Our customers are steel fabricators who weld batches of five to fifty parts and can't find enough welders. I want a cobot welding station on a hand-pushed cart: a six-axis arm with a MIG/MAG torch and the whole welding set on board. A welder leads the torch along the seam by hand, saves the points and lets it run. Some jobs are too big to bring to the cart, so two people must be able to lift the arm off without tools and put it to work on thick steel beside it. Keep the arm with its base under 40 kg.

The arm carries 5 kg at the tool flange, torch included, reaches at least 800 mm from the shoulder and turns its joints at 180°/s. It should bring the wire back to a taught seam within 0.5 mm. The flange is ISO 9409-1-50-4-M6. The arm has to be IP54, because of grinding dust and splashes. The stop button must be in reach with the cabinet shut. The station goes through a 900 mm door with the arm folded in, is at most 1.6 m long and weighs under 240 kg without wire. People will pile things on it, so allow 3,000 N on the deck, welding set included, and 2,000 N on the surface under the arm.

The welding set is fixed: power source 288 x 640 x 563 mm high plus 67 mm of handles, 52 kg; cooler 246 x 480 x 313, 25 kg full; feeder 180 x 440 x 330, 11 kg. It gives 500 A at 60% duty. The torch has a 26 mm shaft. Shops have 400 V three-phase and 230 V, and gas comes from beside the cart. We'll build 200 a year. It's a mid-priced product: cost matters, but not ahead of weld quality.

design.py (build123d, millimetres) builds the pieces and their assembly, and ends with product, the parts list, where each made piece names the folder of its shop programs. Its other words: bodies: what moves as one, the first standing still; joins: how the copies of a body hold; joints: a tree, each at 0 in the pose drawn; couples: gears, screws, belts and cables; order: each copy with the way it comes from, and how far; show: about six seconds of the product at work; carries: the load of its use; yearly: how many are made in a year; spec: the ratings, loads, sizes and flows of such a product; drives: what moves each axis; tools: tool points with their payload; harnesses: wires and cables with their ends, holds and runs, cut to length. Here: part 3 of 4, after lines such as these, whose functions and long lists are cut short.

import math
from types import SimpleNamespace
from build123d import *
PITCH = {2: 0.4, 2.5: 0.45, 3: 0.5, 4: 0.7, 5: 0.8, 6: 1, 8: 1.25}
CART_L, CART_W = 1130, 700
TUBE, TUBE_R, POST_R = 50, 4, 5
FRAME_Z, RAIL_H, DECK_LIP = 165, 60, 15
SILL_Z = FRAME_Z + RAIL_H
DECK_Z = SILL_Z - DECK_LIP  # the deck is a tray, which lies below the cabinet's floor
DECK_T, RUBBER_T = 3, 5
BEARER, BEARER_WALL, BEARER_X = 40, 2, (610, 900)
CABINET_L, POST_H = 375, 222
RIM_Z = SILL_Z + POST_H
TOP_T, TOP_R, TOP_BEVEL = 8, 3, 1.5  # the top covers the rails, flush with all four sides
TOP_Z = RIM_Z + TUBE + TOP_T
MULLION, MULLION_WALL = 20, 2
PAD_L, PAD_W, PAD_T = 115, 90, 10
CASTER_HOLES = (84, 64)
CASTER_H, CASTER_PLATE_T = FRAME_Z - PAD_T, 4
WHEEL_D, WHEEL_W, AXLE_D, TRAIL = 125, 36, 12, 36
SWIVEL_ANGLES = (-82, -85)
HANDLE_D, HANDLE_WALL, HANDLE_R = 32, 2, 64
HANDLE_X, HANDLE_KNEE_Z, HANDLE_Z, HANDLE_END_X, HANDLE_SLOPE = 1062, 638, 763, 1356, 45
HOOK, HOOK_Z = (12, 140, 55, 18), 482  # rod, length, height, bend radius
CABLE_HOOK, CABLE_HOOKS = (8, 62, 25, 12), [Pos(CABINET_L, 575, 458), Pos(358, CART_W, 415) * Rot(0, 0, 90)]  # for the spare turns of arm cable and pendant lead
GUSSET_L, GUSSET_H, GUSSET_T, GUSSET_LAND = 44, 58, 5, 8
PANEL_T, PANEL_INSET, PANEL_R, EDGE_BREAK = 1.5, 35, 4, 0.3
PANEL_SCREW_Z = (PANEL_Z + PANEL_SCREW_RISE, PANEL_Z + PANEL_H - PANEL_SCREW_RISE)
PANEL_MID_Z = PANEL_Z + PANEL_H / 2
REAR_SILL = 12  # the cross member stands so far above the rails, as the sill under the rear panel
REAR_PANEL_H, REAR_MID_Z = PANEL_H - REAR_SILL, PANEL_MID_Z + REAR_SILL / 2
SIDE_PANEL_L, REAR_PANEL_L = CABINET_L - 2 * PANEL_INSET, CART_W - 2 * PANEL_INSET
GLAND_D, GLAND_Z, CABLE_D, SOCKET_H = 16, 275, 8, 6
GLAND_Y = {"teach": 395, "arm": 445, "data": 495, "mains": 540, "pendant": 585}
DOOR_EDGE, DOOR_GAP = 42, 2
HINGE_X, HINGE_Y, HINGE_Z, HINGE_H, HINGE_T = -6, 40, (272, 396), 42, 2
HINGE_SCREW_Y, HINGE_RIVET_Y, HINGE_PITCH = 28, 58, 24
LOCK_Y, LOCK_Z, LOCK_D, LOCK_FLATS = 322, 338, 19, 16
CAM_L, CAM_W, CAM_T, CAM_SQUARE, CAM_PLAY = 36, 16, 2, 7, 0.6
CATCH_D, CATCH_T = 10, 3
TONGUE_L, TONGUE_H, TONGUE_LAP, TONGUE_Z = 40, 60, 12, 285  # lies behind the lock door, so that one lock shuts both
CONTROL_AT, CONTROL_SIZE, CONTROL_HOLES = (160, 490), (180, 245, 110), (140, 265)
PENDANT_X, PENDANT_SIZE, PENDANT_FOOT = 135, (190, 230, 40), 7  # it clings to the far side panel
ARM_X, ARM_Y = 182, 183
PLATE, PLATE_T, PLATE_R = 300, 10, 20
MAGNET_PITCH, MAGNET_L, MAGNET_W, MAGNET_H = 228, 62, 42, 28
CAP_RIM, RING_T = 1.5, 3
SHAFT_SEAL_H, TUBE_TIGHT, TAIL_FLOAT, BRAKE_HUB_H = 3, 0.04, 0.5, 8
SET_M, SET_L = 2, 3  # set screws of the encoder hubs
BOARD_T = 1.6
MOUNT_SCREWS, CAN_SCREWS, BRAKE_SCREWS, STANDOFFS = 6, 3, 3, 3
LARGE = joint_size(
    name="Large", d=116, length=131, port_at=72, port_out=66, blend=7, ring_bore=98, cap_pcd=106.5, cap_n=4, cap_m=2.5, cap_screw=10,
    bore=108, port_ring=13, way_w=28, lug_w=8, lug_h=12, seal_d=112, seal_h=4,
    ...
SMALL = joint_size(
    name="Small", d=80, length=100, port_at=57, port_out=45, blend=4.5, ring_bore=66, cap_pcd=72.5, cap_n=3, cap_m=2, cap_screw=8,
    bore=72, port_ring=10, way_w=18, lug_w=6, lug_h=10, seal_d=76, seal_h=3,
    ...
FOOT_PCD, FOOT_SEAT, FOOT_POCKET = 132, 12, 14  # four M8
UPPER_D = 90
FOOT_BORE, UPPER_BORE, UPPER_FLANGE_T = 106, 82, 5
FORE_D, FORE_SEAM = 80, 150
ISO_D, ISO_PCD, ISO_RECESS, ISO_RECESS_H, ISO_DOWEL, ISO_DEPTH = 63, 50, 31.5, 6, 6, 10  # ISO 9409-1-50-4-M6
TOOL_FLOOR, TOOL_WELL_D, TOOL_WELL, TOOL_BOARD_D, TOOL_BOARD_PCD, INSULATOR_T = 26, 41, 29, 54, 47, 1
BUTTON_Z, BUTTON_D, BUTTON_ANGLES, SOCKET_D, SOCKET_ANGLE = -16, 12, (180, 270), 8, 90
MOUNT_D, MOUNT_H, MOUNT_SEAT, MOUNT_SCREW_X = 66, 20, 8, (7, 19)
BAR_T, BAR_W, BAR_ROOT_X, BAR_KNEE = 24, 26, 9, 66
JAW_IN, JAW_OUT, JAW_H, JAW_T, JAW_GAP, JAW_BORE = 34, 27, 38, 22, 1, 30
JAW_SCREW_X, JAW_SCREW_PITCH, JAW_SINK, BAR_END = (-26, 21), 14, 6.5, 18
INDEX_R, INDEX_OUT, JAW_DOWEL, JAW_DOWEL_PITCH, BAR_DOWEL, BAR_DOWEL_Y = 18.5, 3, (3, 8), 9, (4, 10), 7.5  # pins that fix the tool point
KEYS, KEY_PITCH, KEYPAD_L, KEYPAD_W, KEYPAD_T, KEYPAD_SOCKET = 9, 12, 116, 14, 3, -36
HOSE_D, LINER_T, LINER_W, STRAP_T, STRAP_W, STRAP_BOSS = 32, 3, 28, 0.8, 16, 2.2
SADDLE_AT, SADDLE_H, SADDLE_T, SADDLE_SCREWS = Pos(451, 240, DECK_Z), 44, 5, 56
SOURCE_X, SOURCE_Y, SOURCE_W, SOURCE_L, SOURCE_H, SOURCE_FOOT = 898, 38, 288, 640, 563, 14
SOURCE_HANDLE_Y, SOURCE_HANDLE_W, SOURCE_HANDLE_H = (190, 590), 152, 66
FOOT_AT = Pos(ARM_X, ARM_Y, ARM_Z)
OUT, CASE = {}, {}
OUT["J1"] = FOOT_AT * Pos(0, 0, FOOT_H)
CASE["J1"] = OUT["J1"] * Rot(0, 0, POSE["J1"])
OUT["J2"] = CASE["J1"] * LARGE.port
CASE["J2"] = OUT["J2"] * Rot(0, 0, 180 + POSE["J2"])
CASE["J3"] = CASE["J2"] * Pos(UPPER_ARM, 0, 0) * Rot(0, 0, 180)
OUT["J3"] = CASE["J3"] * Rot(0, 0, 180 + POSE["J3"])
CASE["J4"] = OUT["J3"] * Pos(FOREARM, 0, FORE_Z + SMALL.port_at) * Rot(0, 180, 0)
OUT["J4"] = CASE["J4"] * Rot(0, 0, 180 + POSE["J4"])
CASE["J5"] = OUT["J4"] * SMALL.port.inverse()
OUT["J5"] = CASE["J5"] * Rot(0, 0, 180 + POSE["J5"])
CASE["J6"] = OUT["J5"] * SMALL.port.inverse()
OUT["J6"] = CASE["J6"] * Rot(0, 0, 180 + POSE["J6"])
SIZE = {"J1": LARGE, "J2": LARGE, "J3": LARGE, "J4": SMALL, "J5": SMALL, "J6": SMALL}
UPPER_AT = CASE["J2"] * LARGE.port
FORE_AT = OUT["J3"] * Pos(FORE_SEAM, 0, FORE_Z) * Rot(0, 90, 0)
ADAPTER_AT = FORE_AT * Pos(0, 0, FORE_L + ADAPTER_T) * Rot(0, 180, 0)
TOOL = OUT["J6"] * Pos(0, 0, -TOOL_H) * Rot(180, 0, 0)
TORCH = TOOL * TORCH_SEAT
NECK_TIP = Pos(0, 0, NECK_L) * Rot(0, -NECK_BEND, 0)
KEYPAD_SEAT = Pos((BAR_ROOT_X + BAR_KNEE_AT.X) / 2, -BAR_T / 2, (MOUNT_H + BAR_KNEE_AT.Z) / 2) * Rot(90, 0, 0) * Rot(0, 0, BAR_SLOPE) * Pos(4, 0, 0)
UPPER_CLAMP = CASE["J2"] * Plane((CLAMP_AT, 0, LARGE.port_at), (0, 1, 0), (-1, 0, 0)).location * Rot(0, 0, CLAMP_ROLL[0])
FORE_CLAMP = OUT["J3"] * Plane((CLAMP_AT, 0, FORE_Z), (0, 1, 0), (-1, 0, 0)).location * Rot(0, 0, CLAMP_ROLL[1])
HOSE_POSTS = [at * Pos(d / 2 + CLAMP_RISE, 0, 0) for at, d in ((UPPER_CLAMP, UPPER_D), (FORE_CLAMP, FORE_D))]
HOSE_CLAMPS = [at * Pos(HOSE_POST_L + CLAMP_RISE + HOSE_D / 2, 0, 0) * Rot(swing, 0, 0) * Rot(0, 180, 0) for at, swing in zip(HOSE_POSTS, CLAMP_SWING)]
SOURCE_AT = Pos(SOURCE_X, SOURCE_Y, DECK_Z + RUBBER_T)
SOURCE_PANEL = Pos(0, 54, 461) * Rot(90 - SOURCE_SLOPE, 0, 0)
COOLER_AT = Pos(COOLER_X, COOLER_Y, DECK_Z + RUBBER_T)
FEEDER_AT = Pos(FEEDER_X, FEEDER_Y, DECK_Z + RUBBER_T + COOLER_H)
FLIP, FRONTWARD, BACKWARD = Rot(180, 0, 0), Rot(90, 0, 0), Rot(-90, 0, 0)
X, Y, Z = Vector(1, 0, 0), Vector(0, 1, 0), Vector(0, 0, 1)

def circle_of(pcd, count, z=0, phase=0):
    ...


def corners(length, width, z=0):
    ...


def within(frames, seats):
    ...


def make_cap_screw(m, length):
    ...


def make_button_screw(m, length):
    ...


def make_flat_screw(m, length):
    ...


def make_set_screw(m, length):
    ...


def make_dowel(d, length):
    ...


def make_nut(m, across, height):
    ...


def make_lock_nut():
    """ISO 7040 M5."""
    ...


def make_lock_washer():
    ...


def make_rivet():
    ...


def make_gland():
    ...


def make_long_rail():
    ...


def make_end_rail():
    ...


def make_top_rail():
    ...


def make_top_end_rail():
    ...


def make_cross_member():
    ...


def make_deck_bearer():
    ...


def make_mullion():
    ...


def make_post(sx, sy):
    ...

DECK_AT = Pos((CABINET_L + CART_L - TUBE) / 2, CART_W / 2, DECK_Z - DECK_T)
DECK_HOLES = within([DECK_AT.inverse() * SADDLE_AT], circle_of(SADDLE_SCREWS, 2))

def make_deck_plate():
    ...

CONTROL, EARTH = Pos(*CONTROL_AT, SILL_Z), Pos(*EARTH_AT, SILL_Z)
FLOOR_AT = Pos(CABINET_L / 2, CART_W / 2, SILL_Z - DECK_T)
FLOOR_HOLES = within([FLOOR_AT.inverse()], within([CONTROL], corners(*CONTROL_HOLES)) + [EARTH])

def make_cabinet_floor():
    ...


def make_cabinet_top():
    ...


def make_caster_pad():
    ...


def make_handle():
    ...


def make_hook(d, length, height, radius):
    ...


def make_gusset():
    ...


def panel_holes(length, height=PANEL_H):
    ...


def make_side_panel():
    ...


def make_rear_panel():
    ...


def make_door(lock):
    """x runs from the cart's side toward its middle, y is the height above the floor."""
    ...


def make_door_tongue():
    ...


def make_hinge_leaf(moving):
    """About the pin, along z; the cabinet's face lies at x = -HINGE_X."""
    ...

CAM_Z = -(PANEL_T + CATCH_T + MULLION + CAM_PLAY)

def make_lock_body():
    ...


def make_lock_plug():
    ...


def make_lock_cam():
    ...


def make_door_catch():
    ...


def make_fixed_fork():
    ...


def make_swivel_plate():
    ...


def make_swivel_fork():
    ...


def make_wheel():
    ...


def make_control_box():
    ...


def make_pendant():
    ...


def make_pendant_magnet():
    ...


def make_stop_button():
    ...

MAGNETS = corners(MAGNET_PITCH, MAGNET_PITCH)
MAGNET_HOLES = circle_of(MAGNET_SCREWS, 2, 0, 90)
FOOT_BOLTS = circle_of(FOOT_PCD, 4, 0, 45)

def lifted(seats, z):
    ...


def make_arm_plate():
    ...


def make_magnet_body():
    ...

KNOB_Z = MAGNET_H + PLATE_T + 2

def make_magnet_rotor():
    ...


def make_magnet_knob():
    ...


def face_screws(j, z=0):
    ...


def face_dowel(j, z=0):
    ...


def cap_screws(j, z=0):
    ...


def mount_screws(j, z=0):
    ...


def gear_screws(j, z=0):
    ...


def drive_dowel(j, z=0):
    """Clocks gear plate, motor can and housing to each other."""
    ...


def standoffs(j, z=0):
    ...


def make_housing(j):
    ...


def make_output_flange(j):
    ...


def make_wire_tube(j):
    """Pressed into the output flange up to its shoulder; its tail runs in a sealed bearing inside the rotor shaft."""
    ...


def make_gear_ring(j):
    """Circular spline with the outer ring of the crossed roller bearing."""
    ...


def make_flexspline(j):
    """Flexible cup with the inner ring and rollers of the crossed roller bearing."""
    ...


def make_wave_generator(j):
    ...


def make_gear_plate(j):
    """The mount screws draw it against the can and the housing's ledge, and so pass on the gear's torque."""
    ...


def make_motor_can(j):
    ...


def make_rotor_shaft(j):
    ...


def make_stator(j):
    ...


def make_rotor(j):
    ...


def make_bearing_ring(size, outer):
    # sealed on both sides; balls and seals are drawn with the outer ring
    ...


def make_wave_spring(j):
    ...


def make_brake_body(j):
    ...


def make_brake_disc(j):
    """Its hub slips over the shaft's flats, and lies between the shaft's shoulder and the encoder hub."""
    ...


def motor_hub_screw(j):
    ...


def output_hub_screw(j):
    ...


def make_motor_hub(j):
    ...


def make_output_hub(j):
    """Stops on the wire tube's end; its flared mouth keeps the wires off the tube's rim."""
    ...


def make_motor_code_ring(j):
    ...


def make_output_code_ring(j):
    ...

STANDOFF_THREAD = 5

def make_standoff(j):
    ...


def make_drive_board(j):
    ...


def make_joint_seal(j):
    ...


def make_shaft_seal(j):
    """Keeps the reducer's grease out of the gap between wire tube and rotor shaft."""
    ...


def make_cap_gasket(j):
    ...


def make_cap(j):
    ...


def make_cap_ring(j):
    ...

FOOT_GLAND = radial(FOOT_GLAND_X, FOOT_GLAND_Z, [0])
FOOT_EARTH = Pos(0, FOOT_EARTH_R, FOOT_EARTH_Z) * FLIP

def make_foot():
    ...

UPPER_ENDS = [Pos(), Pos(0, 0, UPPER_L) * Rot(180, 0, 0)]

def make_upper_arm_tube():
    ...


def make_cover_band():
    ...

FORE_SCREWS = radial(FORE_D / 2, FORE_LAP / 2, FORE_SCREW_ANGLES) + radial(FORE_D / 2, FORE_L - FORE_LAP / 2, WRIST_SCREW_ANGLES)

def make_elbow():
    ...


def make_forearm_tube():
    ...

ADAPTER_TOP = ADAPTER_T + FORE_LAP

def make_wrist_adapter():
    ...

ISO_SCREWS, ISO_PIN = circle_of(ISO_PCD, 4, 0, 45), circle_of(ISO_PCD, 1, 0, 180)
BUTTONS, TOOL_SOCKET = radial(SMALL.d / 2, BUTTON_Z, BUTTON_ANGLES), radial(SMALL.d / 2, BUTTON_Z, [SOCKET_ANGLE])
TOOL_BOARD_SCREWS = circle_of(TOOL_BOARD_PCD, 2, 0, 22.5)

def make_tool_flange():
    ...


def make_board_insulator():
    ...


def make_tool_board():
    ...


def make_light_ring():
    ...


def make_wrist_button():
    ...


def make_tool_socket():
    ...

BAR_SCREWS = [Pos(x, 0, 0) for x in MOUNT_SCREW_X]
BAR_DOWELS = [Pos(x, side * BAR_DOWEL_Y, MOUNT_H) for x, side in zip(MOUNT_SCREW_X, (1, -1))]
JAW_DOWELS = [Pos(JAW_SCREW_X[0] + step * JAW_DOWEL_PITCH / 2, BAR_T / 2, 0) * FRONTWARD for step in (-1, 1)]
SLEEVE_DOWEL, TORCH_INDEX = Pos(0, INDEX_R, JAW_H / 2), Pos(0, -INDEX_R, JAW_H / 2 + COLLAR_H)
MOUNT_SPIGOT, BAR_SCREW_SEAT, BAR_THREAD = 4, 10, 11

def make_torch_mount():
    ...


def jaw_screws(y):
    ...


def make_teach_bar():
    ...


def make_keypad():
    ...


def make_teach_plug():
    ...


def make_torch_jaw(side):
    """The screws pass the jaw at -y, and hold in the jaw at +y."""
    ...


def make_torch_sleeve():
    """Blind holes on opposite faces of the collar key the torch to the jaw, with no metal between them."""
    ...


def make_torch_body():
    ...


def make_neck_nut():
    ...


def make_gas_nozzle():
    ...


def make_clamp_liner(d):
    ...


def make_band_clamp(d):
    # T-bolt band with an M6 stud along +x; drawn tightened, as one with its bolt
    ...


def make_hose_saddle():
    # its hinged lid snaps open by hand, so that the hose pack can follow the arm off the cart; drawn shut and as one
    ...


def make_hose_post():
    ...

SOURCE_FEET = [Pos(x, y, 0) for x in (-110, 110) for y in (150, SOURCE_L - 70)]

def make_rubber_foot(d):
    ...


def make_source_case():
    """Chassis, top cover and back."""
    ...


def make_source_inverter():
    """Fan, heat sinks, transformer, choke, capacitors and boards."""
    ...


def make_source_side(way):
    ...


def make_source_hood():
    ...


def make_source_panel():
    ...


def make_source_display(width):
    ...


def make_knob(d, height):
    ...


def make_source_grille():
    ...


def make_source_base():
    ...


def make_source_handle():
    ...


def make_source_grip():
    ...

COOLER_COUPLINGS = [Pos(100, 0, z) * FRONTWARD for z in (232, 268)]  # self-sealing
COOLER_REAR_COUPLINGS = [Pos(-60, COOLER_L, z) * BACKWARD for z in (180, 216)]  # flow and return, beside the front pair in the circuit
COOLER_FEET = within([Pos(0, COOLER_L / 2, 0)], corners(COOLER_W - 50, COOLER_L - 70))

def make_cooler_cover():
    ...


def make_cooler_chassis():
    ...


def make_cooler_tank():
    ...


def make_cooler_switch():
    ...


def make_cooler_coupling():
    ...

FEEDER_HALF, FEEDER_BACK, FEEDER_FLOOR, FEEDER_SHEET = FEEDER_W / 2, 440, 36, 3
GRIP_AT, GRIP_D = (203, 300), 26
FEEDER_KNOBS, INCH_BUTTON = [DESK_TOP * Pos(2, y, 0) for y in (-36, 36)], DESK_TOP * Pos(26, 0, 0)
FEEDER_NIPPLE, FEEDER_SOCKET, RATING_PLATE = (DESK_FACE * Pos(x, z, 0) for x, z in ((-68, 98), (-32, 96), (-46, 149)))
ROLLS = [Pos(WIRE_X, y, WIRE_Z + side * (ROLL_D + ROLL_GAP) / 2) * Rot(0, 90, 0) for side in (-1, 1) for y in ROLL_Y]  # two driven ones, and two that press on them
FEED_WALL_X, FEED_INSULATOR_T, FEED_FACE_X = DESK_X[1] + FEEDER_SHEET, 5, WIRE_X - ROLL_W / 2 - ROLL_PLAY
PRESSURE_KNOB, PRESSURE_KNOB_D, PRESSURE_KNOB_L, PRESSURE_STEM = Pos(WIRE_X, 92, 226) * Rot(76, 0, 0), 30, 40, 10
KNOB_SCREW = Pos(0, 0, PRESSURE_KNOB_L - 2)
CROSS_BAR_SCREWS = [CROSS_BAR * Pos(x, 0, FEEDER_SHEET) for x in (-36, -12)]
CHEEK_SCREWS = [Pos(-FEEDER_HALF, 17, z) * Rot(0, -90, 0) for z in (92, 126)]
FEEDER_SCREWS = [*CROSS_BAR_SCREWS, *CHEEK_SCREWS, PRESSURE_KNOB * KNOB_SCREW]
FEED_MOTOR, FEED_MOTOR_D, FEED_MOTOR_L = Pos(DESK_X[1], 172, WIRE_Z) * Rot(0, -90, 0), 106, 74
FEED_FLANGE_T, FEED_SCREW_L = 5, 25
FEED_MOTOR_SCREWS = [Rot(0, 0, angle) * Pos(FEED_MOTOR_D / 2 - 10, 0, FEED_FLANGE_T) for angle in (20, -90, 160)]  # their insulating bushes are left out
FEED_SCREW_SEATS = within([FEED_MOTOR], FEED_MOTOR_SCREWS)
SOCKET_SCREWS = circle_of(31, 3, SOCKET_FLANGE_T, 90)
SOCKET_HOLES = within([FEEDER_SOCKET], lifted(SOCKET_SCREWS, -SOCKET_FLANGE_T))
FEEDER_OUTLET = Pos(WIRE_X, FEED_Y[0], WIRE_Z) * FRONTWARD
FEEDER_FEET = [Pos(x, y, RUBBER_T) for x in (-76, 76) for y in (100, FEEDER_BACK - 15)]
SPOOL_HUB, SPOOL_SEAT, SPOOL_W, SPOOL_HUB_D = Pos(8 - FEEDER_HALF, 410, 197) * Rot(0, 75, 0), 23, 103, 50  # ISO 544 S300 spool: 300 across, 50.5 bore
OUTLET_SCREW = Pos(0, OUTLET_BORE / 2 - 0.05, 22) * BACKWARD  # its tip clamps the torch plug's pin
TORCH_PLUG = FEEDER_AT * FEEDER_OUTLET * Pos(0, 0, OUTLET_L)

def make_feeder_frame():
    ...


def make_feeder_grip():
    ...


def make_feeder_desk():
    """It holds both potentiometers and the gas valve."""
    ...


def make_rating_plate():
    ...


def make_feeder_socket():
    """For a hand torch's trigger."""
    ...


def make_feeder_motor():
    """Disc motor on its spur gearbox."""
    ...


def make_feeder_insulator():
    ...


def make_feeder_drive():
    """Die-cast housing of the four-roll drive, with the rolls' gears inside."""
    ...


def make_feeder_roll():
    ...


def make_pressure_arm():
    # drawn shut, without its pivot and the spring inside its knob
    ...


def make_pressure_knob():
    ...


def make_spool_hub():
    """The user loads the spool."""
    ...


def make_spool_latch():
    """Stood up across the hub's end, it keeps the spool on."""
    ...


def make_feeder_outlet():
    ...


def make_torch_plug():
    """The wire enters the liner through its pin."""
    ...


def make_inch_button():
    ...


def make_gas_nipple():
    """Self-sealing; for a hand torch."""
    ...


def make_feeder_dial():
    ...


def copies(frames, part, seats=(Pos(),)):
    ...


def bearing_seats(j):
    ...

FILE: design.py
def rail_places(length, mid):
    """Both sides, then both ends, of a mitred frame."""
    return [Pos(length / 2, TUBE / 2, mid), Pos(length / 2, CART_W - TUBE / 2, mid) * Rot(0, 0, 180),
            Pos(TUBE / 2, CART_W / 2, mid) * Rot(0, 0, -90), Pos(length - TUBE / 2, CART_W / 2, mid) * Rot(0, 0, 90)]


DECK_RAILS, TOP_RAILS = rail_places(CART_L, FRAME_Z + RAIL_H / 2), rail_places(CABINET_L, RIM_Z + TUBE / 2)
POSTS = within([Pos(CABINET_L / 2, CART_W / 2, SILL_Z)], corners(CABINET_L - TUBE, CART_W - TUBE))
RAIL_Y = (TUBE / 2, CART_W - TUBE / 2)
FIXED_CASTERS = [Pos(PAD_L / 2, y, 0) for y in (PAD_W / 2, CART_W - PAD_W / 2)]
SWIVEL_CASTERS = [Pos(CART_L - PAD_L / 2, y, 0) for y in (PAD_W / 2, CART_W - PAD_W / 2)]
SWIVELS = [at * Rot(0, 0, angle) for at, angle in zip(SWIVEL_CASTERS, SWIVEL_ANGLES)]
WHEELS = within(FIXED_CASTERS + within(SWIVELS, [Pos(TRAIL, 0, 0)]), [Pos(0, 0, WHEEL_D / 2) * Rot(-90, 0, 0)])
SIDE_PANELS = [Pos(CABINET_L / 2, 0, PANEL_MID_Z) * FRONTWARD, Pos(CABINET_L / 2, CART_W, PANEL_MID_Z) * Rot(0, 0, 180) * FRONTWARD]
PENDANT = SIDE_PANELS[1] * Pos(CABINET_L / 2 - PENDANT_X, 0, PANEL_T + PENDANT_FOOT)
EARTH_POINTS = [EARTH, FOOT_AT * FOOT_EARTH]
REAR_PANEL = Plane((CABINET_L, CART_W / 2, REAR_MID_Z), Y, X).location
PANEL_GLANDS = {name: Plane((CABINET_L + PANEL_T, y, GLAND_Z), Y, X).location for name, y in GLAND_Y.items()}
HINGES = [Pos(HINGE_X, HINGE_Y, z) for z in HINGE_Z] + [Pos(HINGE_X, CART_W - HINGE_Y, z) * FLIP for z in HINGE_Z]
LOCK_AT = Plane((-PANEL_T, LOCK_Y, LOCK_Z), Y, -X).location
UNDER_DECK = Pos(0, 0, -DECK_T) * FLIP
MAGNET_PLACES = within([Pos(ARM_X, ARM_Y, TOP_Z)], MAGNETS)
TEACH_PLUG = TOOL * KEYPAD_SEAT * Pos(KEYPAD_SOCKET, 0, -BAR_T - 1) * FLIP * Rot(0, 0, 30)


def hinge_holes(y, x):
    return [Pos(x - HINGE_X, y - HINGE_Y, step * HINGE_PITCH / 2) * Rot(0, -90, 0) for step in (-1, 1)]


if __name__ == "__main__":
    large_cases, small_cases = ([CASE[n] for n in SIZE if SIZE[n] is j] for j in (LARGE, SMALL))
    large_outs, small_outs = ([OUT[n] for n in SIZE if SIZE[n] is j] for j in (LARGE, SMALL))
    assembly = Compound(children=[
        *copies(DECK_RAILS[:2], make_long_rail()),  # Long rail
        *copies(DECK_RAILS[2:], make_end_rail()),  # End rail
        *copies(TOP_RAILS[:2], make_top_rail()),  # Top rail
        *copies(TOP_RAILS[2:], make_top_end_rail()),  # Top end rail
        Pos(CABINET_L - TUBE / 2, TUBE, FRAME_Z + RAIL_H / 2 + REAR_SILL) * Rot(-90, 0, 0) * make_cross_member(),  # Cross member-1
        *copies([Pos(x, TUBE, DECK_Z - DECK_T - BEARER / 2) * Rot(-90, 0, 0) for x in BEARER_X], make_deck_bearer()),  # Deck bearer
        POSTS[0] * make_post(-1, -1),  # Near front post-1
        POSTS[1] * make_post(1, -1),  # Near rear post-1
        POSTS[2] * make_post(1, 1),  # Far rear post-1
        POSTS[3] * make_post(-1, 1),  # Far front post-1
        Pos(CATCH_T + MULLION / 2, CART_W / 2, SILL_Z) * make_mullion(),  # Mullion-1
        DECK_AT * make_deck_plate(),  # Deck plate-1
        FLOOR_AT * make_cabinet_floor(),  # Cabinet floor-1
        Pos(CABINET_L / 2, CART_W / 2, TOP_Z - TOP_T) * make_cabinet_top(),  # Cabinet top-1
        *copies(FIXED_CASTERS + SWIVEL_CASTERS, make_caster_pad(), [Pos(0, 0, CASTER_H)]),  # Caster pad
        Pos(HANDLE_X, RAIL_Y[0], SILL_Z) * make_handle(),  # Handle-1
        *copies([Pos(HANDLE_X + HANDLE_D / 2, y, HOOK_Z) for y in RAIL_Y], make_hook(*HOOK)),  # Hook
        *copies(CABLE_HOOKS, make_hook(*CABLE_HOOK)),  # Cable hook
        *copies([Pos(HANDLE_X + HANDLE_D / 2, y + GUSSET_T / 2, SILL_Z) * FRONTWARD for y in RAIL_Y], make_gusset()),  # Gusset
        *copies(FIXED_CASTERS, make_fixed_fork()),  # Fixed fork
        *copies(SWIVEL_CASTERS, make_swivel_plate()),  # Swivel plate
        *copies(SWIVELS, make_swivel_fork()),  # Swivel fork
        *copies(WHEELS[:2], make_wheel()),  # Fixed wheel
        *copies(WHEELS[2:], make_wheel()),  # Swivel wheel
        *copies(FIXED_CASTERS + SWIVEL_CASTERS, make_cap_screw(8, 12), within(corners(*CASTER_HOLES, CASTER_H - CASTER_PLATE_T), [FLIP])),  # Caster screw
        *copies(SIDE_PANELS, make_side_panel()),  # Side panel
        REAR_PANEL * make_rear_panel(),  # Rear panel-1
        *copies(within(SIDE_PANELS, panel_holes(SIDE_PANEL_L)) + within([REAR_PANEL], panel_holes(REAR_PANEL_L, REAR_PANEL_H)), make_button_screw(4, 6)),  # Panel screw
        *copies([*PANEL_GLANDS.values(), *within([FOOT_AT], FOOT_GLAND)], make_gland()),  # Gland
        *copies(PANEL_GLANDS.values(), make_nut(GLAND_D, 20, 4), [Pos(0, 0, -PANEL_T - 4)]),  # Gland nut
        Plane((-PANEL_T, 0, 0), Y, X).location * make_door(True),  # Lock door-1
        Plane((0, CART_W, 0), -Y, -X).location * make_door(False),  # Plain door-1
        Plane((0, (CART_W - DOOR_GAP + TONGUE_L) / 2 - TONGUE_LAP, TONGUE_Z), Y, X).location * make_door_tongue(),  # Door tongue-1
        *copies(HINGES, make_hinge_leaf(False)),  # Frame leaf
        *copies(HINGES, make_hinge_leaf(True)),  # Door leaf
        *copies(HINGES, make_button_screw(4, 6), hinge_holes(HINGE_SCREW_Y, -HINGE_T)),  # Hinge screw
        *copies(HINGES, make_rivet(), hinge_holes(HINGE_RIVET_Y, -HINGE_T - PANEL_T)),  # Hinge rivet
        LOCK_AT * make_lock_body(),  # Lock body-1
        LOCK_AT * make_lock_plug(),  # Lock plug-1
        LOCK_AT * Pos(0, 0, -PANEL_T - 4) * make_nut(LOCK_D, 22, 4),  # Lock nut-1
        LOCK_AT * Pos(0, 0, CAM_Z - CAM_T) * make_lock_cam(),  # Lock cam-1
        LOCK_AT * Pos(0, 0, CAM_Z - CAM_T) * FLIP * make_button_screw(5, 8),  # Cam screw-1
        Plane((0, CART_W / 2, PANEL_SCREW_Z[1] - 30), Y, X).location * make_door_catch(),  # Door catch-1
        CONTROL * make_control_box(),  # Control box-1
        *copies([CONTROL], make_cap_screw(5, 12), corners(*CONTROL_HOLES, 2)),  # Control box screw
        *copies(EARTH_POINTS, make_lock_washer()),  # Earth lock washer
        *copies(EARTH_POINTS, make_cap_screw(5, 12), [Pos(0, 0, 2)]),  # Earth screw
        *copies(within([FLOOR_AT], FLOOR_HOLES), make_lock_nut(), [UNDER_DECK]),  # Floor nut
        PENDANT * make_pendant(),  # Pendant-1
        *copies([PENDANT], make_pendant_magnet(), corners(PENDANT_SIZE[0] - 50, PENDANT_SIZE[1] - 50, -PENDANT_FOOT)),  # Pendant magnet
        PENDANT * Pos(72, 90, PENDANT_SIZE[2]) * make_stop_button(),  # Stop button-1
        *copies(MAGNET_PLACES, make_magnet_body()),  # Magnet body
        *copies(MAGNET_PLACES, make_magnet_rotor()),  # Magnet rotor
        *copies(MAGNET_PLACES, make_magnet_knob(), [Pos(0, 0, KNOB_Z)]),  # Magnet knob
        *copies(MAGNET_PLACES, make_button_screw(5, 20), lifted(MAGNET_HOLES, MAGNET_H + PLATE_T)),  # Magnet screw
        FOOT_AT * Pos(0, 0, -PLATE_T) * make_arm_plate(),  # Arm plate-1
        FOOT_AT * make_foot(),  # Foot-1
        *copies([FOOT_AT], make_cap_screw(8, 22), lifted(FOOT_BOLTS, FOOT_SEAT)),  # Foot screw
        *copies(large_cases, make_housing(LARGE)),  # Large housing
        *copies(large_cases, make_joint_seal(LARGE)),  # Large joint seal
        *copies(large_outs, make_output_flange(LARGE)),  # Large output flange
        *copies(large_outs, make_wire_tube(LARGE)),  # Large wire tube
        *copies(large_outs, make_flexspline(LARGE)),  # Large flexspline
        *copies(large_cases, make_gear_ring(LARGE)),  # Large circular spline
        *copies(large_cases, make_wave_generator(LARGE)),  # Large wave generator
        *copies(large_cases, make_gear_plate(LARGE)),  # Large gear plate
        *copies(large_cases, make_motor_can(LARGE)),  # Large motor can
        *copies(large_cases, make_stator(LARGE)),  # Large stator
        *copies(large_cases, make_rotor(LARGE)),  # Large rotor
        *copies(large_cases, make_rotor_shaft(LARGE)),  # Large rotor shaft
        *copies(large_cases, make_bearing_ring(LARGE.bearing, False), bearing_seats(LARGE)),  # Large bearing inner ring
        *copies(large_cases, make_bearing_ring(LARGE.bearing, True), bearing_seats(LARGE)),  # Large bearing outer ring
        *copies(large_outs, make_bearing_ring(LARGE.tail_bearing, False), [Pos(0, 0, LARGE.tail_z)]),  # Large tail bearing inner ring
        *copies(large_cases, make_bearing_ring(LARGE.tail_bearing, True), [Pos(0, 0, LARGE.tail_z)]),  # Large tail bearing outer ring
        *copies(large_cases, make_shaft_seal(LARGE)),  # Large shaft seal
        *copies(large_cases, make_wave_spring(LARGE)),  # Large wave spring
        *copies([CASE["J1"], CASE["J3"]], make_brake_body(LARGE)),  # Large brake
        *copies([CASE["J1"], CASE["J3"]], make_brake_disc(LARGE)),  # Large brake disc
        CASE["J2"] * make_brake_body(LARGE),  # Shoulder brake-1
        CASE["J2"] * make_brake_disc(LARGE),  # Shoulder brake disc-1
        *copies(large_cases, make_motor_hub(LARGE)),  # Large motor encoder hub
        *copies(large_cases, make_motor_code_ring(LARGE)),  # Large motor encoder ring
        *copies(large_cases, make_set_screw(SET_M, SET_L), motor_hub_screw(LARGE)),  # Large motor hub screw
        *copies(large_outs, make_output_hub(LARGE)),  # Large output encoder hub
        *copies(large_outs, make_output_code_ring(LARGE)),  # Large output encoder ring
        *copies(large_outs, make_set_screw(SET_M, SET_L), output_hub_screw(LARGE)),  # Large output hub screw
        *copies(large_cases, make_standoff(LARGE), standoffs(LARGE, LARGE.can_top)),  # Large standoff
        *copies(large_cases, make_drive_board(LARGE), [Pos(0, 0, LARGE.board_z)]),  # Large drive board
        *copies(large_cases, make_cap_gasket(LARGE), [Pos(0, 0, LARGE.length)]),  # Large cap gasket
        *copies(large_cases, make_cap(LARGE), [Pos(0, 0, LARGE.cap_z)]),  # Large cap
        *copies(large_cases, make_cap_ring(LARGE), [Pos(0, 0, LARGE.cap_z + CAP_RIM)]),  # Large cap ring
        *copies(large_outs, make_dowel(*LARGE.dowel), face_dowel(LARGE, -LARGE.dowel[1] / 2)),  # Large dowel
        *copies(large_cases, make_dowel(*LARGE.drive_dowel), drive_dowel(LARGE, LARGE.dowel_z)),  # Large drive dowel

        *copies(large_outs, make_cap_screw(LARGE.face_m, LARGE.face_screw), face_screws(LARGE, LARGE.flange_t)),  # Large face screw
        *copies(large_outs, make_cap_screw(LARGE.out_m, LARGE.out_screw), within(circle_of(LARGE.out_pcd, LARGE.out_n), [FLIP])),  # Large output screw
        *copies(large_cases, make_cap_screw(LARGE.gear_m, LARGE.gear_screw), gear_screws(LARGE, LARGE.plate_floor - LARGE.gear_m)),  # Large gear screw
        *copies(large_cases, make_cap_screw(LARGE.can_m, LARGE.can_screw), circle_of(LARGE.can_pcd, CAN_SCREWS, LARGE.ledge - LARGE.can_m - 0.5)),  # Large can screw
        *copies(large_cases, make_cap_screw(LARGE.small_m, LARGE.brake_screw), circle_of(LARGE.brake_pcd, BRAKE_SCREWS, LARGE.can_top + LARGE.brake_seat, 30)),  # Large brake screw
        *copies(large_cases, make_cap_screw(LARGE.mount_m, LARGE.mount_screw), mount_screws(LARGE, LARGE.mount_seat)),  # Large mount screw
        *copies(large_cases, make_cap_screw(LARGE.small_m, 6), standoffs(LARGE, LARGE.board_top)),  # Large board screw
        *copies(large_cases, make_flat_screw(LARGE.cap_m, LARGE.cap_screw), cap_screws(LARGE, LARGE.cap_z + CAP_RIM + RING_T - 0.05)),  # Large cap screw
        *copies(small_cases, make_housing(SMALL)),  # Small housing
        *copies(small_cases, make_joint_seal(SMALL)),  # Small joint seal
        *copies(small_outs, make_output_flange(SMALL)),  # Small output flange
        *copies(small_outs, make_wire_tube(SMALL)),  # Small wire tube
        *copies(small_outs, make_flexspline(SMALL)),  # Small flexspline
        *copies(small_cases, make_gear_ring(SMALL)),  # Small circular spline
        *copies(small_cases, make_wave_generator(SMALL)),  # Small wave generator
        *copies(small_cases, make_gear_plate(SMALL)),  # Small gear plate
        *copies(small_cases, make_motor_can(SMALL)),  # Small motor can
        *copies(small_cases, make_stator(SMALL)),  # Small stator
        *copies(small_cases, make_rotor(SMALL)),  # Small rotor
        *copies(small_cases, make_rotor_shaft(SMALL)),  # Small rotor shaft
        *copies(small_cases, make_bearing_ring(SMALL.bearing, False), bearing_seats(SMALL)),  # Small bearing inner ring
        *copies(small_cases, make_bearing_ring(SMALL.bearing, True), bearing_seats(SMALL)),  # Small bearing outer ring
        *copies(small_outs, make_bearing_ring(SMALL.tail_bearing, False), [Pos(0, 0, SMALL.tail_z)]),  # Small tail bearing inner ring
        *copies(small_cases, make_bearing_ring(SMALL.tail_bearing, True), [Pos(0, 0, SMALL.tail_z)]),  # Small tail bearing outer ring
        *copies(small_cases, make_shaft_seal(SMALL)),  # Small shaft seal
        *copies(small_cases, make_wave_spring(SMALL)),  # Small wave spring
        *copies(small_cases, make_brake_body(SMALL)),  # Small brake
        *copies(small_cases, make_brake_disc(SMALL)),  # Small brake disc
        *copies(small_cases, make_motor_hub(SMALL)),  # Small motor encoder hub
        *copies(small_cases, make_motor_code_ring(SMALL)),  # Small motor encoder ring
        *copies(small_cases, make_set_screw(SET_M, SET_L), motor_hub_screw(SMALL)),  # Small motor hub screw
        *copies(small_outs, make_output_hub(SMALL)),  # Small output encoder hub
        *copies(small_outs, make_output_code_ring(SMALL)),  # Small output encoder ring
        *copies(small_outs, make_set_screw(SET_M, SET_L), output_hub_screw(SMALL)),  # Small output hub screw
        *copies(small_cases, make_standoff(SMALL), standoffs(SMALL, SMALL.can_top)),  # Small standoff
        *copies(small_cases, make_drive_board(SMALL), [Pos(0, 0, SMALL.board_z)]),  # Small drive board
        *copies(small_cases, make_cap_gasket(SMALL), [Pos(0, 0, SMALL.length)]),  # Small cap gasket
        *copies(small_cases, make_cap(SMALL), [Pos(0, 0, SMALL.cap_z)]),  # Small cap
        *copies(small_cases, make_cap_ring(SMALL), [Pos(0, 0, SMALL.cap_z + CAP_RIM)]),  # Small cap ring
        *copies(small_outs, make_dowel(*SMALL.dowel), face_dowel(SMALL, -SMALL.dowel[1] / 2)),  # Small dowel
        *copies(small_cases, make_dowel(*SMALL.drive_dowel), drive_dowel(SMALL, SMALL.dowel_z)),  # Small drive dowel
        *copies(small_outs, make_cap_screw(SMALL.face_m, SMALL.face_screw), face_screws(SMALL, SMALL.flange_t)),  # Small face screw
        *copies(small_outs, make_cap_screw(SMALL.out_m, SMALL.out_screw), within(circle_of(SMALL.out_pcd, SMALL.out_n), [FLIP])),  # Small output screw
        *copies(small_cases, make_cap_screw(SMALL.gear_m, SMALL.gear_screw), gear_screws(SMALL, SMALL.plate_floor - SMALL.gear_m)),  # Small gear screw
        *copies(small_cases, make_cap_screw(SMALL.can_m, SMALL.can_screw), circle_of(SMALL.can_pcd, CAN_SCREWS, SMALL.ledge - SMALL.can_m - 0.5)),  # Small can screw
        *copies(small_cases, make_cap_screw(SMALL.small_m, SMALL.brake_screw), circle_of(SMALL.brake_pcd, BRAKE_SCREWS, SMALL.can_top + SMALL.brake_seat, 30)),  # Small brake screw
        *copies(small_cases, make_cap_screw(SMALL.mount_m, SMALL.mount_screw), mount_screws(SMALL, SMALL.mount_seat)),  # Small mount screw
        *copies(small_cases, make_cap_screw(SMALL.small_m, 6), standoffs(SMALL, SMALL.board_top)),  # Small board screw
        *copies(small_cases, make_flat_screw(SMALL.cap_m, SMALL.cap_screw), cap_screws(SMALL, SMALL.cap_z + CAP_RIM + RING_T - 0.05)),  # Small cap screw
        UPPER_AT * make_upper_arm_tube(),  # Upper arm tube-1
        *copies([UPPER_AT], make_cover_band(), UPPER_ENDS),  # Cover band
        *copies(within([UPPER_AT], UPPER_ENDS), make_cap_screw(LARGE.face_m, 12), face_screws(LARGE, UPPER_FLANGE_T)),  # Upper arm screw
        *copies(within([UPPER_AT], UPPER_ENDS), make_dowel(*LARGE.dowel), face_dowel(LARGE, -LARGE.dowel[1] / 2)),  # Upper arm dowel
        OUT["J3"] * make_elbow(),  # Elbow-1
        FORE_AT * make_forearm_tube(),  # Forearm tube-1
        *copies([FORE_AT], make_flat_screw(3, 8), within(FORE_SCREWS, [Pos(0, 0, -0.05)])),  # Forearm screw
        ADAPTER_AT * make_wrist_adapter(),  # Wrist adapter-1
        *copies([ADAPTER_AT], make_cap_screw(SMALL.face_m, 30), face_screws(SMALL, ADAPTER_TOP)),  # Adapter screw
        *copies([ADAPTER_AT], make_dowel(*SMALL.dowel), face_dowel(SMALL, -SMALL.dowel[1] / 2)),  # Adapter dowel
        OUT["J6"] * make_tool_flange(),  # Tool flange-1
        OUT["J6"] * Pos(0, 0, -TOOL_FLOOR) * make_board_insulator(),  # Board insulator-1
        OUT["J6"] * Pos(0, 0, INSULATOR_T - TOOL_FLOOR) * make_tool_board(),  # Tool board-1
        *copies([OUT["J6"]], make_cap_screw(2.5, 6), lifted(TOOL_BOARD_SCREWS, INSULATOR_T + BOARD_T - TOOL_FLOOR)),  # Tool board screw
        OUT["J6"] * make_light_ring(),  # Light ring-1
        *copies([OUT["J6"]], make_wrist_button(), BUTTONS),  # Wrist button
        *copies([OUT["J6"]], make_tool_socket(), TOOL_SOCKET),  # Tool socket
        TOOL * make_torch_mount(),  # Torch mount-1
        *copies([TOOL], make_cap_screw(6, 16), lifted(ISO_SCREWS, MOUNT_SEAT)),  # Torch mount screw
        *copies([TOOL], make_dowel(ISO_DOWEL, 2 * ISO_DOWEL), lifted(ISO_PIN, -ISO_DOWEL)),  # Tool dowel
        TOOL * make_teach_bar(),  # Teach bar-1
        *copies([TOOL], make_cap_screw(5, 20), within(lifted(BAR_SCREWS, BAR_SCREW_SEAT), [FLIP])),  # Bar screw
        *copies([TOOL], make_dowel(*BAR_DOWEL), lifted(BAR_DOWELS, -BAR_DOWEL[1] / 2)),  # Bar dowel
        TOOL * KEYPAD_SEAT * make_keypad(),  # Keypad-1
        TEACH_PLUG * make_teach_plug(),  # Teach plug-1
        TORCH * make_torch_jaw(-1),  # Plain jaw-1
        TORCH * make_torch_jaw(1),  # Tapped jaw-1
        *copies([TORCH], make_cap_screw(5, 35), jaw_screws(JAW_SINK - JAW_T)),  # Jaw screw
        *copies([TORCH], make_dowel(*JAW_DOWEL), [*within(JAW_DOWELS, [Pos(0, 0, -JAW_DOWEL[1] / 2)]), SLEEVE_DOWEL * Pos(0, 0, INDEX_OUT - JAW_DOWEL[1])]),  # Jaw dowel
        TORCH * make_torch_sleeve(),  # Torch sleeve-1
        TORCH * make_torch_body(),  # Torch-1
        TORCH * make_neck_nut(),  # Neck nut-1
        TORCH * NECK_TIP * make_gas_nozzle(),  # Gas nozzle-1
        UPPER_CLAMP * make_clamp_liner(UPPER_D),  # Upper arm liner-1
        UPPER_CLAMP * make_band_clamp(UPPER_D),  # Upper arm band-1
        FORE_CLAMP * make_clamp_liner(FORE_D),  # Forearm liner-1
        FORE_CLAMP * make_band_clamp(FORE_D),  # Forearm band-1
        *copies(HOSE_POSTS, make_hose_post(), [Rot(0, 90, 0)]),  # Hose post
        *copies(HOSE_CLAMPS, make_clamp_liner(HOSE_D)),  # Hose liner
        *copies(HOSE_CLAMPS, make_band_clamp(HOSE_D)),  # Hose band
        SADDLE_AT * make_hose_saddle(),  # Hose saddle-1
        *copies([SADDLE_AT], make_cap_screw(5, 16), circle_of(SADDLE_SCREWS, 2, SADDLE_T)),  # Saddle screw
        *copies(within([DECK_AT], DECK_HOLES), make_lock_nut(), [UNDER_DECK]),  # Saddle nut
        SOURCE_AT * make_source_case(),  # Welder case-1
        SOURCE_AT * make_source_inverter(),  # Welder inverter-1
        SOURCE_AT * make_source_side(-1),  # Welder left side-1
        SOURCE_AT * make_source_side(1),  # Welder right side-1
        SOURCE_AT * make_source_hood(),  # Welder hood-1
        SOURCE_AT * make_source_grille(),  # Welder grille-1
        SOURCE_AT * make_source_base(),  # Welder base-1
        SOURCE_AT * SOURCE_PANEL * make_source_panel(),  # Welder panel-1
        SOURCE_AT * SOURCE_PANEL * Pos(-62, 52, 1.5) * make_source_display(20),  # Welder job display-1
        *copies([SOURCE_AT * SOURCE_PANEL * Pos(x, 52, 1.5) for x in (-12, 56)], make_source_display(44)),  # Welder display
        SOURCE_AT * SOURCE_PANEL * Pos(76, -26, 1.5) * make_knob(22, 18),  # Welder knob-1
        *copies([SOURCE_AT * Pos(0, y, SOURCE_H) for y in SOURCE_HANDLE_Y], make_source_handle()),  # Welder handle
        *copies([SOURCE_AT * Pos(0, y, SOURCE_H + SOURCE_HANDLE_H - 6) for y in SOURCE_HANDLE_Y], make_source_grip()),  # Welder grip
        *copies([SOURCE_AT], make_rubber_foot(36), SOURCE_FEET),  # Welder foot
        COOLER_AT * make_cooler_chassis(),  # Cooler chassis-1
        COOLER_AT * make_cooler_cover(),  # Cooler cover-1
        COOLER_AT * make_cooler_tank(),  # Cooler tank-1
        COOLER_AT * Pos(-100, 0, 284) * FRONTWARD * make_cooler_switch(),  # Cooler switch-1
        *copies([COOLER_AT], make_cooler_coupling(), COOLER_COUPLINGS + COOLER_REAR_COUPLINGS),  # Cooler coupling
        *copies([COOLER_AT], make_rubber_foot(28), COOLER_FEET),  # Cooler foot
        FEEDER_AT * make_feeder_frame(),  # Feeder frame-1
        FEEDER_AT * Pos(0, *GRIP_AT) * Rot(0, 90, 0) * make_feeder_grip(),  # Feeder grip-1
        FEEDER_AT * make_feeder_desk(),  # Feeder desk-1
        FEEDER_AT * RATING_PLATE * make_rating_plate(),  # Feeder rating plate-1
        FEEDER_AT * FEEDER_SOCKET * make_feeder_socket(),  # Feeder socket-1
        FEEDER_AT * FEED_MOTOR * make_feeder_motor(),  # Feeder motor-1
        FEEDER_AT * make_feeder_insulator(),  # Feeder insulator-1
        FEEDER_AT * make_feeder_drive(),  # Feeder drive housing-1
        *copies([FEEDER_AT], make_feeder_roll(), ROLLS),  # Feeder roll
        FEEDER_AT * make_pressure_arm(),  # Feeder pressure arm-1
        FEEDER_AT * PRESSURE_KNOB * make_pressure_knob(),  # Feeder pressure knob-1
        FEEDER_AT * SPOOL_HUB * make_spool_hub(),  # Feeder spool hub-1
        FEEDER_AT * SPOOL_HUB * make_spool_latch(),  # Feeder spool latch-1
        *copies([FEEDER_AT], make_button_screw(5, 8), FEEDER_SCREWS),  # Feeder screw
        *copies([FEEDER_AT], make_cap_screw(5, FEED_SCREW_L), FEED_SCREW_SEATS),  # Feeder motor screw
        *copies([FEEDER_AT * FEEDER_SOCKET], make_button_screw(3, 8), SOCKET_SCREWS),  # Feeder socket screw
        FEEDER_AT * FEEDER_OUTLET * make_feeder_outlet(),  # Feeder outlet-1
        TORCH_PLUG * make_torch_plug(),  # Torch plug-1
        FEEDER_AT * FEEDER_OUTLET * OUTLET_SCREW * Pos(0, 0, 20) * make_cap_screw(6, 20),  # Outlet screw-1
        FEEDER_AT * INCH_BUTTON * make_inch_button(),  # Feeder inch button-1
        *copies([FEEDER_AT], make_rubber_foot(20), FEEDER_FEET),  # Feeder foot
        FEEDER_AT * FEEDER_NIPPLE * make_gas_nipple(),  # Feeder nipple-1
        *copies([FEEDER_AT], make_feeder_dial(), FEEDER_KNOBS),  # Feeder dial
        *copies([FEEDER_AT], make_knob(32, 20), within(FEEDER_KNOBS, [Pos(0, 0, 1)])),  # Feeder knob
    ])


# ---- Pieces
WHITE, ARM_WHITE, ORANGE, YELLOW, BLACK = "#e4e8ee paint", "#ecebe8 paint", "#d4561c paint", "#f0a01e paint", "black plastic"
STEEL, ROD_STEEL, SHEET, ALLOY, CAST = "mild steel S235", "structural steel S355", "steel DC01", "aluminium 6061-T6", "aluminium A356"


def spot(at, *local):
    return [round(v, 2) for v in (at * Pos(*local)).position]


def way(at, *local):
    return [round(v, 5) for v in (at * Pos(*local)).position - at.position]


def several(name, count, first=1):
    return [f"{name}-{k}" for k in range(first, first + count)]


def family(joint, piece):
    return "Shoulder" if joint == "J2" and piece in ("brake", "brake disc") else SIZE[joint].name


def of(joint, piece, each=1):
    """The copies of a piece that belong to that joint."""
    alike = [n for n in SIZE if family(n, piece) == family(joint, piece)]
    return several(f"{family(joint, piece)} {piece}", each, alike.index(joint) * each + 1)


def one(joint, *pieces):
    return [of(joint, piece)[0] for piece in pieces]


def made(material, finish, *names):
    return {name: {"folder": name.lower().replace(" ", "_"), "material": material, "finish": finish} for name in names}


def unit(name, material, parts):
    return {part: {"bought": name, "finish": finish, "material": material, "grams": grams} for part, (finish, grams) in parts.items()}


def threads(seats, m, length, male=False, pitch=None):
    return [{"male": male, "d": m, "pitch": pitch or PITCH[m], "from": spot(at), "to": spot(at, 0, 0, -length)} for at in seats]


def joint_pieces(j, gear, motor, brake, grams):
    ring_g, cup_g, cam_g, stator_g, rotor_g, brake_g, disc_g, code_g, tail_g = grams
    cap, height = "ISO4762 M{}x{}".format, j.board_z - j.can_top
    parts = {
        **made(CAST, ARM_WHITE, "housing"), **made(ALLOY, ARM_WHITE, "cap"), **made(ALLOY, "#d9421e paint", "cap ring"),
        **made(ALLOY, "aluminium", "gear plate", "motor can", "motor encoder hub", "output encoder hub"),
        **made("steel C45", "blackened steel", "output flange"), **made(STEEL, "blackened steel", "wire tube"),
        **made("alloy steel 42CrMo4", "steel", "rotor shaft"), **made("foam", "grey rubber", "cap gasket"), **made("FR4", "green", "drive board"),  # the foam is closed-cell EPDM
        **unit(gear, "alloy steel 42CrMo4", {"circular spline": ("steel", ring_g), "flexspline": ("steel", cup_g), "wave generator": ("steel", cam_g)}),
        **unit(motor, "steel", {"stator": ("copper", stator_g), "rotor": ("steel", rotor_g)}),
        **unit(brake, "steel", {"brake": ("blackened steel", brake_g), "brake disc": ("steel", disc_g)}),
        **unit(f"reflective absolute code disc {j.code_d[1]} for iC-PZ2656", "aluminium", {"motor encoder ring": ("chrome", code_g)}),
        **unit(f"reflective absolute code disc {j.code_d[0]} for iC-PZ2656", "aluminium", {"output encoder ring": ("chrome", code_g)}),
        **unit("sealed ball bearing {}-2RS, {} x {} x {}".format(j.tail_name, *j.tail_bearing), "steel", {f"tail bearing {side} ring": ("steel", tail_g / 2) for side in ("inner", "outer")}),
        **unit(f"rotary lip seal {j.tube_d} x {j.shaft_seal_d} x {SHAFT_SEAL_H} NBR", "rubber NBR", {"shaft seal": ("black rubber", 0.5)}),
        **{f"{side} hub screw": {"bought": f"ISO4026 M{SET_M}x{SET_L}"} for side in ("motor", "output")}, "drive dowel": {"bought": "ISO2338 {}x{}".format(*j.drive_dowel)},
        "bearing inner ring": {"bought": f"BEARING {j.bearing_name}"}, "bearing outer ring": {"bought": f"BEARING {j.bearing_name}"},
        **unit(f"wave washer for a {j.bearing_d} bearing seat, 2.5 free", "spring steel", {"wave spring": ("steel", 1)}),
        **unit(f"rotary lip seal {j.flange_d} x {j.seal_d} x {j.seal_h} NBR, made to order", "rubber NBR", {"joint seal": ("black rubber", 3)}),
        "standoff": {"bought": f"hexagon standoff M{j.small_m} x {height}, male and female", "finish": "brass", "material": "brass C360", "grams": round(height * j.standoff_af ** 2 / 150),
                     "threads": threads([Pos()], j.small_m, STANDOFF_THREAD, True) + threads([Pos(0, 0, height)], j.small_m, STANDOFF_THREAD + 1)},
        "dowel": {"bought": "ISO2338 {}x{}".format(*j.dowel)}, "cap screw": {"bought": f"ISO10642 M{j.cap_m}x{j.cap_screw}"},
        "face screw": {"bought": cap(j.face_m, j.face_screw)}, "output screw": {"bought": cap(j.out_m, j.out_screw)},
        "gear screw": {"bought": cap(j.gear_m, j.gear_screw)}, "can screw": {"bought": cap(j.can_m, j.can_screw)},
        "brake screw": {"bought": cap(j.small_m, j.brake_screw)}, "mount screw": {"bought": cap(j.mount_m, j.mount_screw)}, "board screw": {"bought": cap(j.small_m, 6)}}
    parts["circular spline"]["threads"] = threads(gear_screws(j, j.gear_top), j.gear_m, 2 * j.gear_m)
    parts["flexspline"]["threads"] = threads(within(circle_of(j.out_pcd, j.out_n, j.flange_t), [FLIP]), j.out_m, 2 * j.out_m)
    for part in parts.values():
        if "folder" in part:
            part["folder"] = f"{j.name.lower()}_{part['folder']}"
    return {f"{j.name} {name}": part for name, part in parts.items()}


FRAME = ("Long rail", "End rail", "Top rail", "Top end rail", "Cross member", "Deck bearer", "Near front post", "Near rear post", "Far rear post", "Far front post",
         "Mullion", "Deck plate", "Cabinet floor", "Cabinet top", "Caster pad", "Handle", "Gusset")
WELDER = unit("dual-pulse MIG power source 500 A at 60%, 400 V three-phase 27 kVA", "steel", {
    "Welder case": ("#353436 paint", 10000), "Welder inverter": ("aluminium", 33000), "Welder left side": (YELLOW, 2800), "Welder right side": (YELLOW, 2800),
    "Welder hood": ("#35353b plastic", 900), "Welder grille": ("#f0a01e plastic", 500), "Welder base": (BLACK, 1100), "Welder panel": ("#6f82a8 plastic", 350),
    "Welder job display": ("#c8283c plastic", 5), "Welder display": ("#c8283c plastic", 10), "Welder knob": (BLACK, 10), "Welder handle": ("#35353b plastic", 230), "Welder grip": ("#f0a01e plastic", 25),
    "Welder foot": ("black rubber", 6)})
COOLER = unit("torch water cooler 10 L, 400 V 370 W, with flow switch", "steel", {
    "Cooler chassis": ("black paint", 10500), "Cooler cover": ("#c01428 paint", 3500), "Cooler tank": ("white plastic", 11000), "Cooler switch": ("red plastic", 15), "Cooler coupling": ("red plastic", 30),
    "Cooler foot": ("black rubber", 4)})
FEEDER = unit("four-roll wire feeder 24 V 80 W with gas valve", "steel", {
    "Feeder frame": ("black paint", 5200), "Feeder grip": (BLACK, 35), "Feeder desk": ("#2c2e31 paint", 1300), "Feeder rating plate": ("aluminium", 8), "Feeder socket": ("#1f4658 plastic", 20),
    "Feeder motor": ("black paint", 2600), "Feeder drive housing": ("black paint", 950), "Feeder roll": ("steel", 100), "Feeder pressure arm": ("black paint", 350), "Feeder pressure knob": (BLACK, 30),
    "Feeder spool hub": (BLACK, 200), "Feeder spool latch": (BLACK, 8), "Feeder insulator": ("#3a2418 plastic", 75), "Feeder outlet": ("brass", 130),
    "Feeder screw": ("zinc steel", 2), "Feeder motor screw": ("blackened steel", 5), "Feeder socket screw": ("zinc steel", 0.6),
    "Feeder nipple": ("brass", 30), "Feeder dial": ("aluminium", 6), "Feeder knob": (BLACK, 15), "Feeder inch button": ("white plastic", 4), "Feeder foot": ("black rubber", 2)})
FEET = ("Welder foot", "Cooler foot", "Feeder foot")
COUNTS = {**dict.fromkeys(("Welder display", "Welder handle", "Welder grip", "Feeder dial", "Feeder knob"), 2), **dict.fromkeys((*FEET, "Cooler coupling", "Feeder roll"), 4),
          "Feeder screw": len(FEEDER_SCREWS), "Feeder motor screw": len(FEED_MOTOR_SCREWS), "Feeder socket screw": len(SOCKET_SCREWS)}
PIECES = {
    **made(STEEL, WHITE, *FRAME), **made(ROD_STEEL, WHITE, "Hook", "Cable hook"), **made(SHEET, ORANGE, "Side panel", "Rear panel", "Lock door", "Plain door", "Door tongue"), **made(STEEL, "zinc steel", "Lock cam"),
    **made(STEEL, "nickel steel", "Arm plate"), **made("stainless steel 303", "stainless steel", "Hose post"),
    **made(ALLOY, ARM_WHITE, "Foot", "Upper arm tube", "Forearm tube", "Wrist adapter"), **made(CAST, ARM_WHITE, "Elbow"), **made("silicone", "#8b8e96 rubber", "Cover band"),
    **made(ALLOY, "aluminium", "Tool flange", "Torch mount", "Teach bar", "Plain jaw", "Tapped jaw"), **made("acetal (POM)", BLACK, "Torch sleeve", "Board insulator"), **made("FR4", "green", "Tool board"),
    **joint_pieces(LARGE, "strain wave reducer size 25, 100:1, with crossed roller bearing", "frameless brushless motor 76 mm, 48 V 350 W, 1.1 N m", "spring-applied brake 48 V 6 W, 1.2 N m", (880, 450, 170, 430, 110, 270, 40, 0.8, 3.4)),
    **joint_pieces(SMALL, "strain wave reducer size 14, 100:1, with crossed roller bearing", "frameless brushless motor 50 mm, 48 V 100 W, 0.3 N m", "spring-applied brake 48 V 4 W, 0.3 N m", (250, 110, 40, 120, 30, 75, 15, 0.6, 1)),
    **unit("spring-applied brake 48 V 8 W, 2 N m", "steel", {"Shoulder brake": ("blackened steel", 270), "Shoulder brake disc": ("steel", 40)}),  # 200 N m, 1.6 times the stretched arm with its payload
    **WELDER, **COOLER, **FEEDER,
    **unit("fixed caster 125, 200 kg", "steel", {"Fixed fork": ("#2f4034 paint", 650), "Fixed wheel": ("black rubber", 500)}),
    **unit("swivel caster 125 with brake, 200 kg", "steel", {"Swivel plate": ("zinc steel", 400), "Swivel fork": ("zinc steel", 650), "Swivel wheel": ("black rubber", 500)}),
    **unit("butt hinge 42 x 44, stainless", "stainless steel 304", {"Frame leaf": ("stainless steel", 20), "Door leaf": ("stainless steel", 17)}),
    **unit("cam lock 19 mm with key", "zinc", {"Lock body": ("chrome", 30), "Lock plug": ("chrome", 25)}), **unit("lock nut M19x1", "brass C360", {"Lock nut": ("chrome", 5)}),
    **unit("switchable magnet, 135 kg pull", "steel", {"Magnet body": ("nickel steel", 420), "Magnet rotor": ("steel", 95)}), **unit("T knob for an 8 mm square", "PA6", {"Magnet knob": (BLACK, 15)}),
    **unit("robot control box 230 V, 48 V 1500 W, with main switch, mains fuse, 15 A slow arm fuse, delayed safety relay and 51 V brake chopper", "steel", {"Control box": ("dark grey paint", 5000)}),
    **unit("teach pendant 24 V with two-channel emergency stop and magnet feet", "ABS", {"Pendant": (BLACK, 1300), "Stop button": ("red plastic", 40), "Pendant magnet": ("black rubber", 25)}),
    **unit("LED light ring 3.3 V, silicone strip", "silicone", {"Light ring": ("white plastic", 4)}), **unit("push button M12x1, 24 V", "stainless steel 304", {"Wrist button": ("stainless steel", 6)}),
    **unit("M8 8-pin panel socket", "brass C360", {"Tool socket": ("nickel steel", 5)}), **unit("nine-key keypad 24 V RS485 with M8 socket", "ABS", {"Keypad": ("grey plastic", 15)}),
    **unit("M8 4-pin angled plug", "PA6", {"Teach plug": (BLACK, 8)}),
    **unit("water-cooled robot MIG torch 500 A, with index pin", "copper", {"Torch": (BLACK, 750), "Neck nut": ("#e6c428 plastic", 15), "Gas nozzle": ("chrome", 110)}),
    **unit("wire liner end for a 16 mm feeder outlet", "brass C360", {"Torch plug": ("brass", 58)}),
    **{name: part for place, d in (("Upper arm", UPPER_D), ("Forearm", FORE_D), ("Hose", HOSE_D)) for name, part in {
        **unit(f"rubber liner band {d} x {LINER_W}", "rubber EPDM", {f"{place} liner": ("#2f4fa8 rubber", d // 3)}),
        **unit(f"T-bolt band clamp {d + 2 * LINER_T} with M6 stud", "stainless steel 304", {f"{place} band": ("stainless steel", 35 + d // 2)})}.items()},
    **unit(f"conduit clip {HOSE_D} with hinged lid", "PP", {"Hose saddle": (BLACK, 30)}), **unit("gland lock nut M16x1.5", "PA6", {"Gland nut": (BLACK, 1)}),
    **unit("toothed lock washer M5", "spring steel", {"Earth lock washer": ("zinc steel", 0.4)}), "Gland": {"bought": "GLAND M16", "finish": BLACK},
    **{name: {"bought": size} for name, size in {
        "Caster screw": "ISO4762 M8x12", "Panel screw": "ISO7380 M4x6", "Hinge screw": "ISO7380 M4x6", "Hinge rivet": "RIVET 4x3.5", "Cam screw": "ISO7380 M5x8", "Door catch": "MAGNET 10x3",
        "Control box screw": "ISO4762 M5x12", "Earth screw": "ISO4762 M5x12", "Magnet screw": "ISO7380 M5x20", "Foot screw": "ISO4762 M8x22", "Upper arm screw": "ISO4762 M4x12",
        "Upper arm dowel": "ISO2338 4x10", "Forearm screw": "ISO10642 M3x8", "Adapter screw": "ISO4762 M3x30", "Adapter dowel": "ISO2338 3x8", "Tool board screw": "ISO4762 M2.5x6",
        "Torch mount screw": "ISO4762 M6x16", "Tool dowel": "ISO2338 6x12", "Bar screw": "ISO4762 M5x20", "Jaw screw": "ISO4762 M5x35",
        "Bar dowel": "ISO2338 4x10", "Jaw dowel": "ISO2338 3x8", "Outlet screw": "ISO4762 M6x20", "Saddle screw": "ISO4762 M5x16", "Saddle nut": "ISO7040 M5", "Floor nut": "ISO7040 M5"}.items()}}
PIECES["Forearm screw"]["finish"] = ARM_WHITE
PIECES["Magnet body"]["threads"] = threads(lifted(MAGNET_HOLES, MAGNET_H), 5, 12)
for name, m, length in (("Feeder screw", 5, 8), ("Feeder motor screw", 5, FEED_SCREW_L), ("Feeder socket screw", 3, 8)):
    PIECES[name]["threads"] = threads([Pos()], m, length, True)
PIECES["Feeder frame"]["threads"] = threads(CROSS_BAR_SCREWS, 5, 2 * FEEDER_SHEET)
PIECES["Feeder desk"]["threads"] = [*threads(within(CHEEK_SCREWS, [Pos(0, 0, -FEEDER_SHEET)]), 5, 9), *threads([FEEDER_NIPPLE, INCH_BUTTON], 12, 10, pitch=1), *threads(SOCKET_HOLES, 3, 8)]
PIECES["Feeder drive housing"]["threads"] = threads([FEEDER_OUTLET], 20, 10, pitch=1) + threads(within(FEED_SCREW_SEATS, [Pos(0, 0, -FEED_FLANGE_T - FEEDER_SHEET - FEED_INSULATOR_T)]), 5, 15)
PIECES["Feeder pressure arm"]["threads"] = threads([PRESSURE_KNOB * FLIP], PRESSURE_STEM, PRESSURE_KNOB_L / 2, True, 1.5)
PIECES["Feeder pressure knob"]["threads"] = threads([KNOB_SCREW], 5, 12) + threads([FLIP], PRESSURE_STEM, PRESSURE_KNOB_L / 2 + 4, pitch=1.5)
PIECES["Feeder outlet"]["threads"] = threads([Pos()], 20, 8, True, 1) + threads([OUTLET_SCREW * Pos(0, 0, 6)], 6, 6.6)
PIECES["Feeder nipple"]["threads"] = PIECES["Feeder inch button"]["threads"] = threads([Pos()], 12, 8, True, 1)
PIECES["Lock body"]["threads"] = threads([Pos()], LOCK_D, -CAM_Z - 0.2, True, 1)
PIECES["Lock nut"]["threads"] = threads([FLIP], LOCK_D, 4, pitch=1)
PIECES["Lock plug"]["threads"] = threads([Pos(0, 0, CAM_Z - CAM_T + 0.2) * FLIP], 5, 9.8)
PIECES["Gland nut"]["threads"] = threads([FLIP], GLAND_D, 4, pitch=1.5)
PIECES["Keypad"]["threads"] = threads([Pos(KEYPAD_SOCKET, 0, -BAR_T)], SOCKET_D, 8, True, 1)
PIECES["Teach plug"]["threads"] = threads([FLIP], SOCKET_D, 7, pitch=1)  # only its coupling nut turns
PIECES["Wrist button"]["threads"] = threads([Pos()], BUTTON_D, 10, True, 1)
PIECES["Tool socket"]["threads"] = threads([Pos()], SOCKET_D, 10, True, 1)
PIECES["Pendant magnet"]["material"] = "steel"
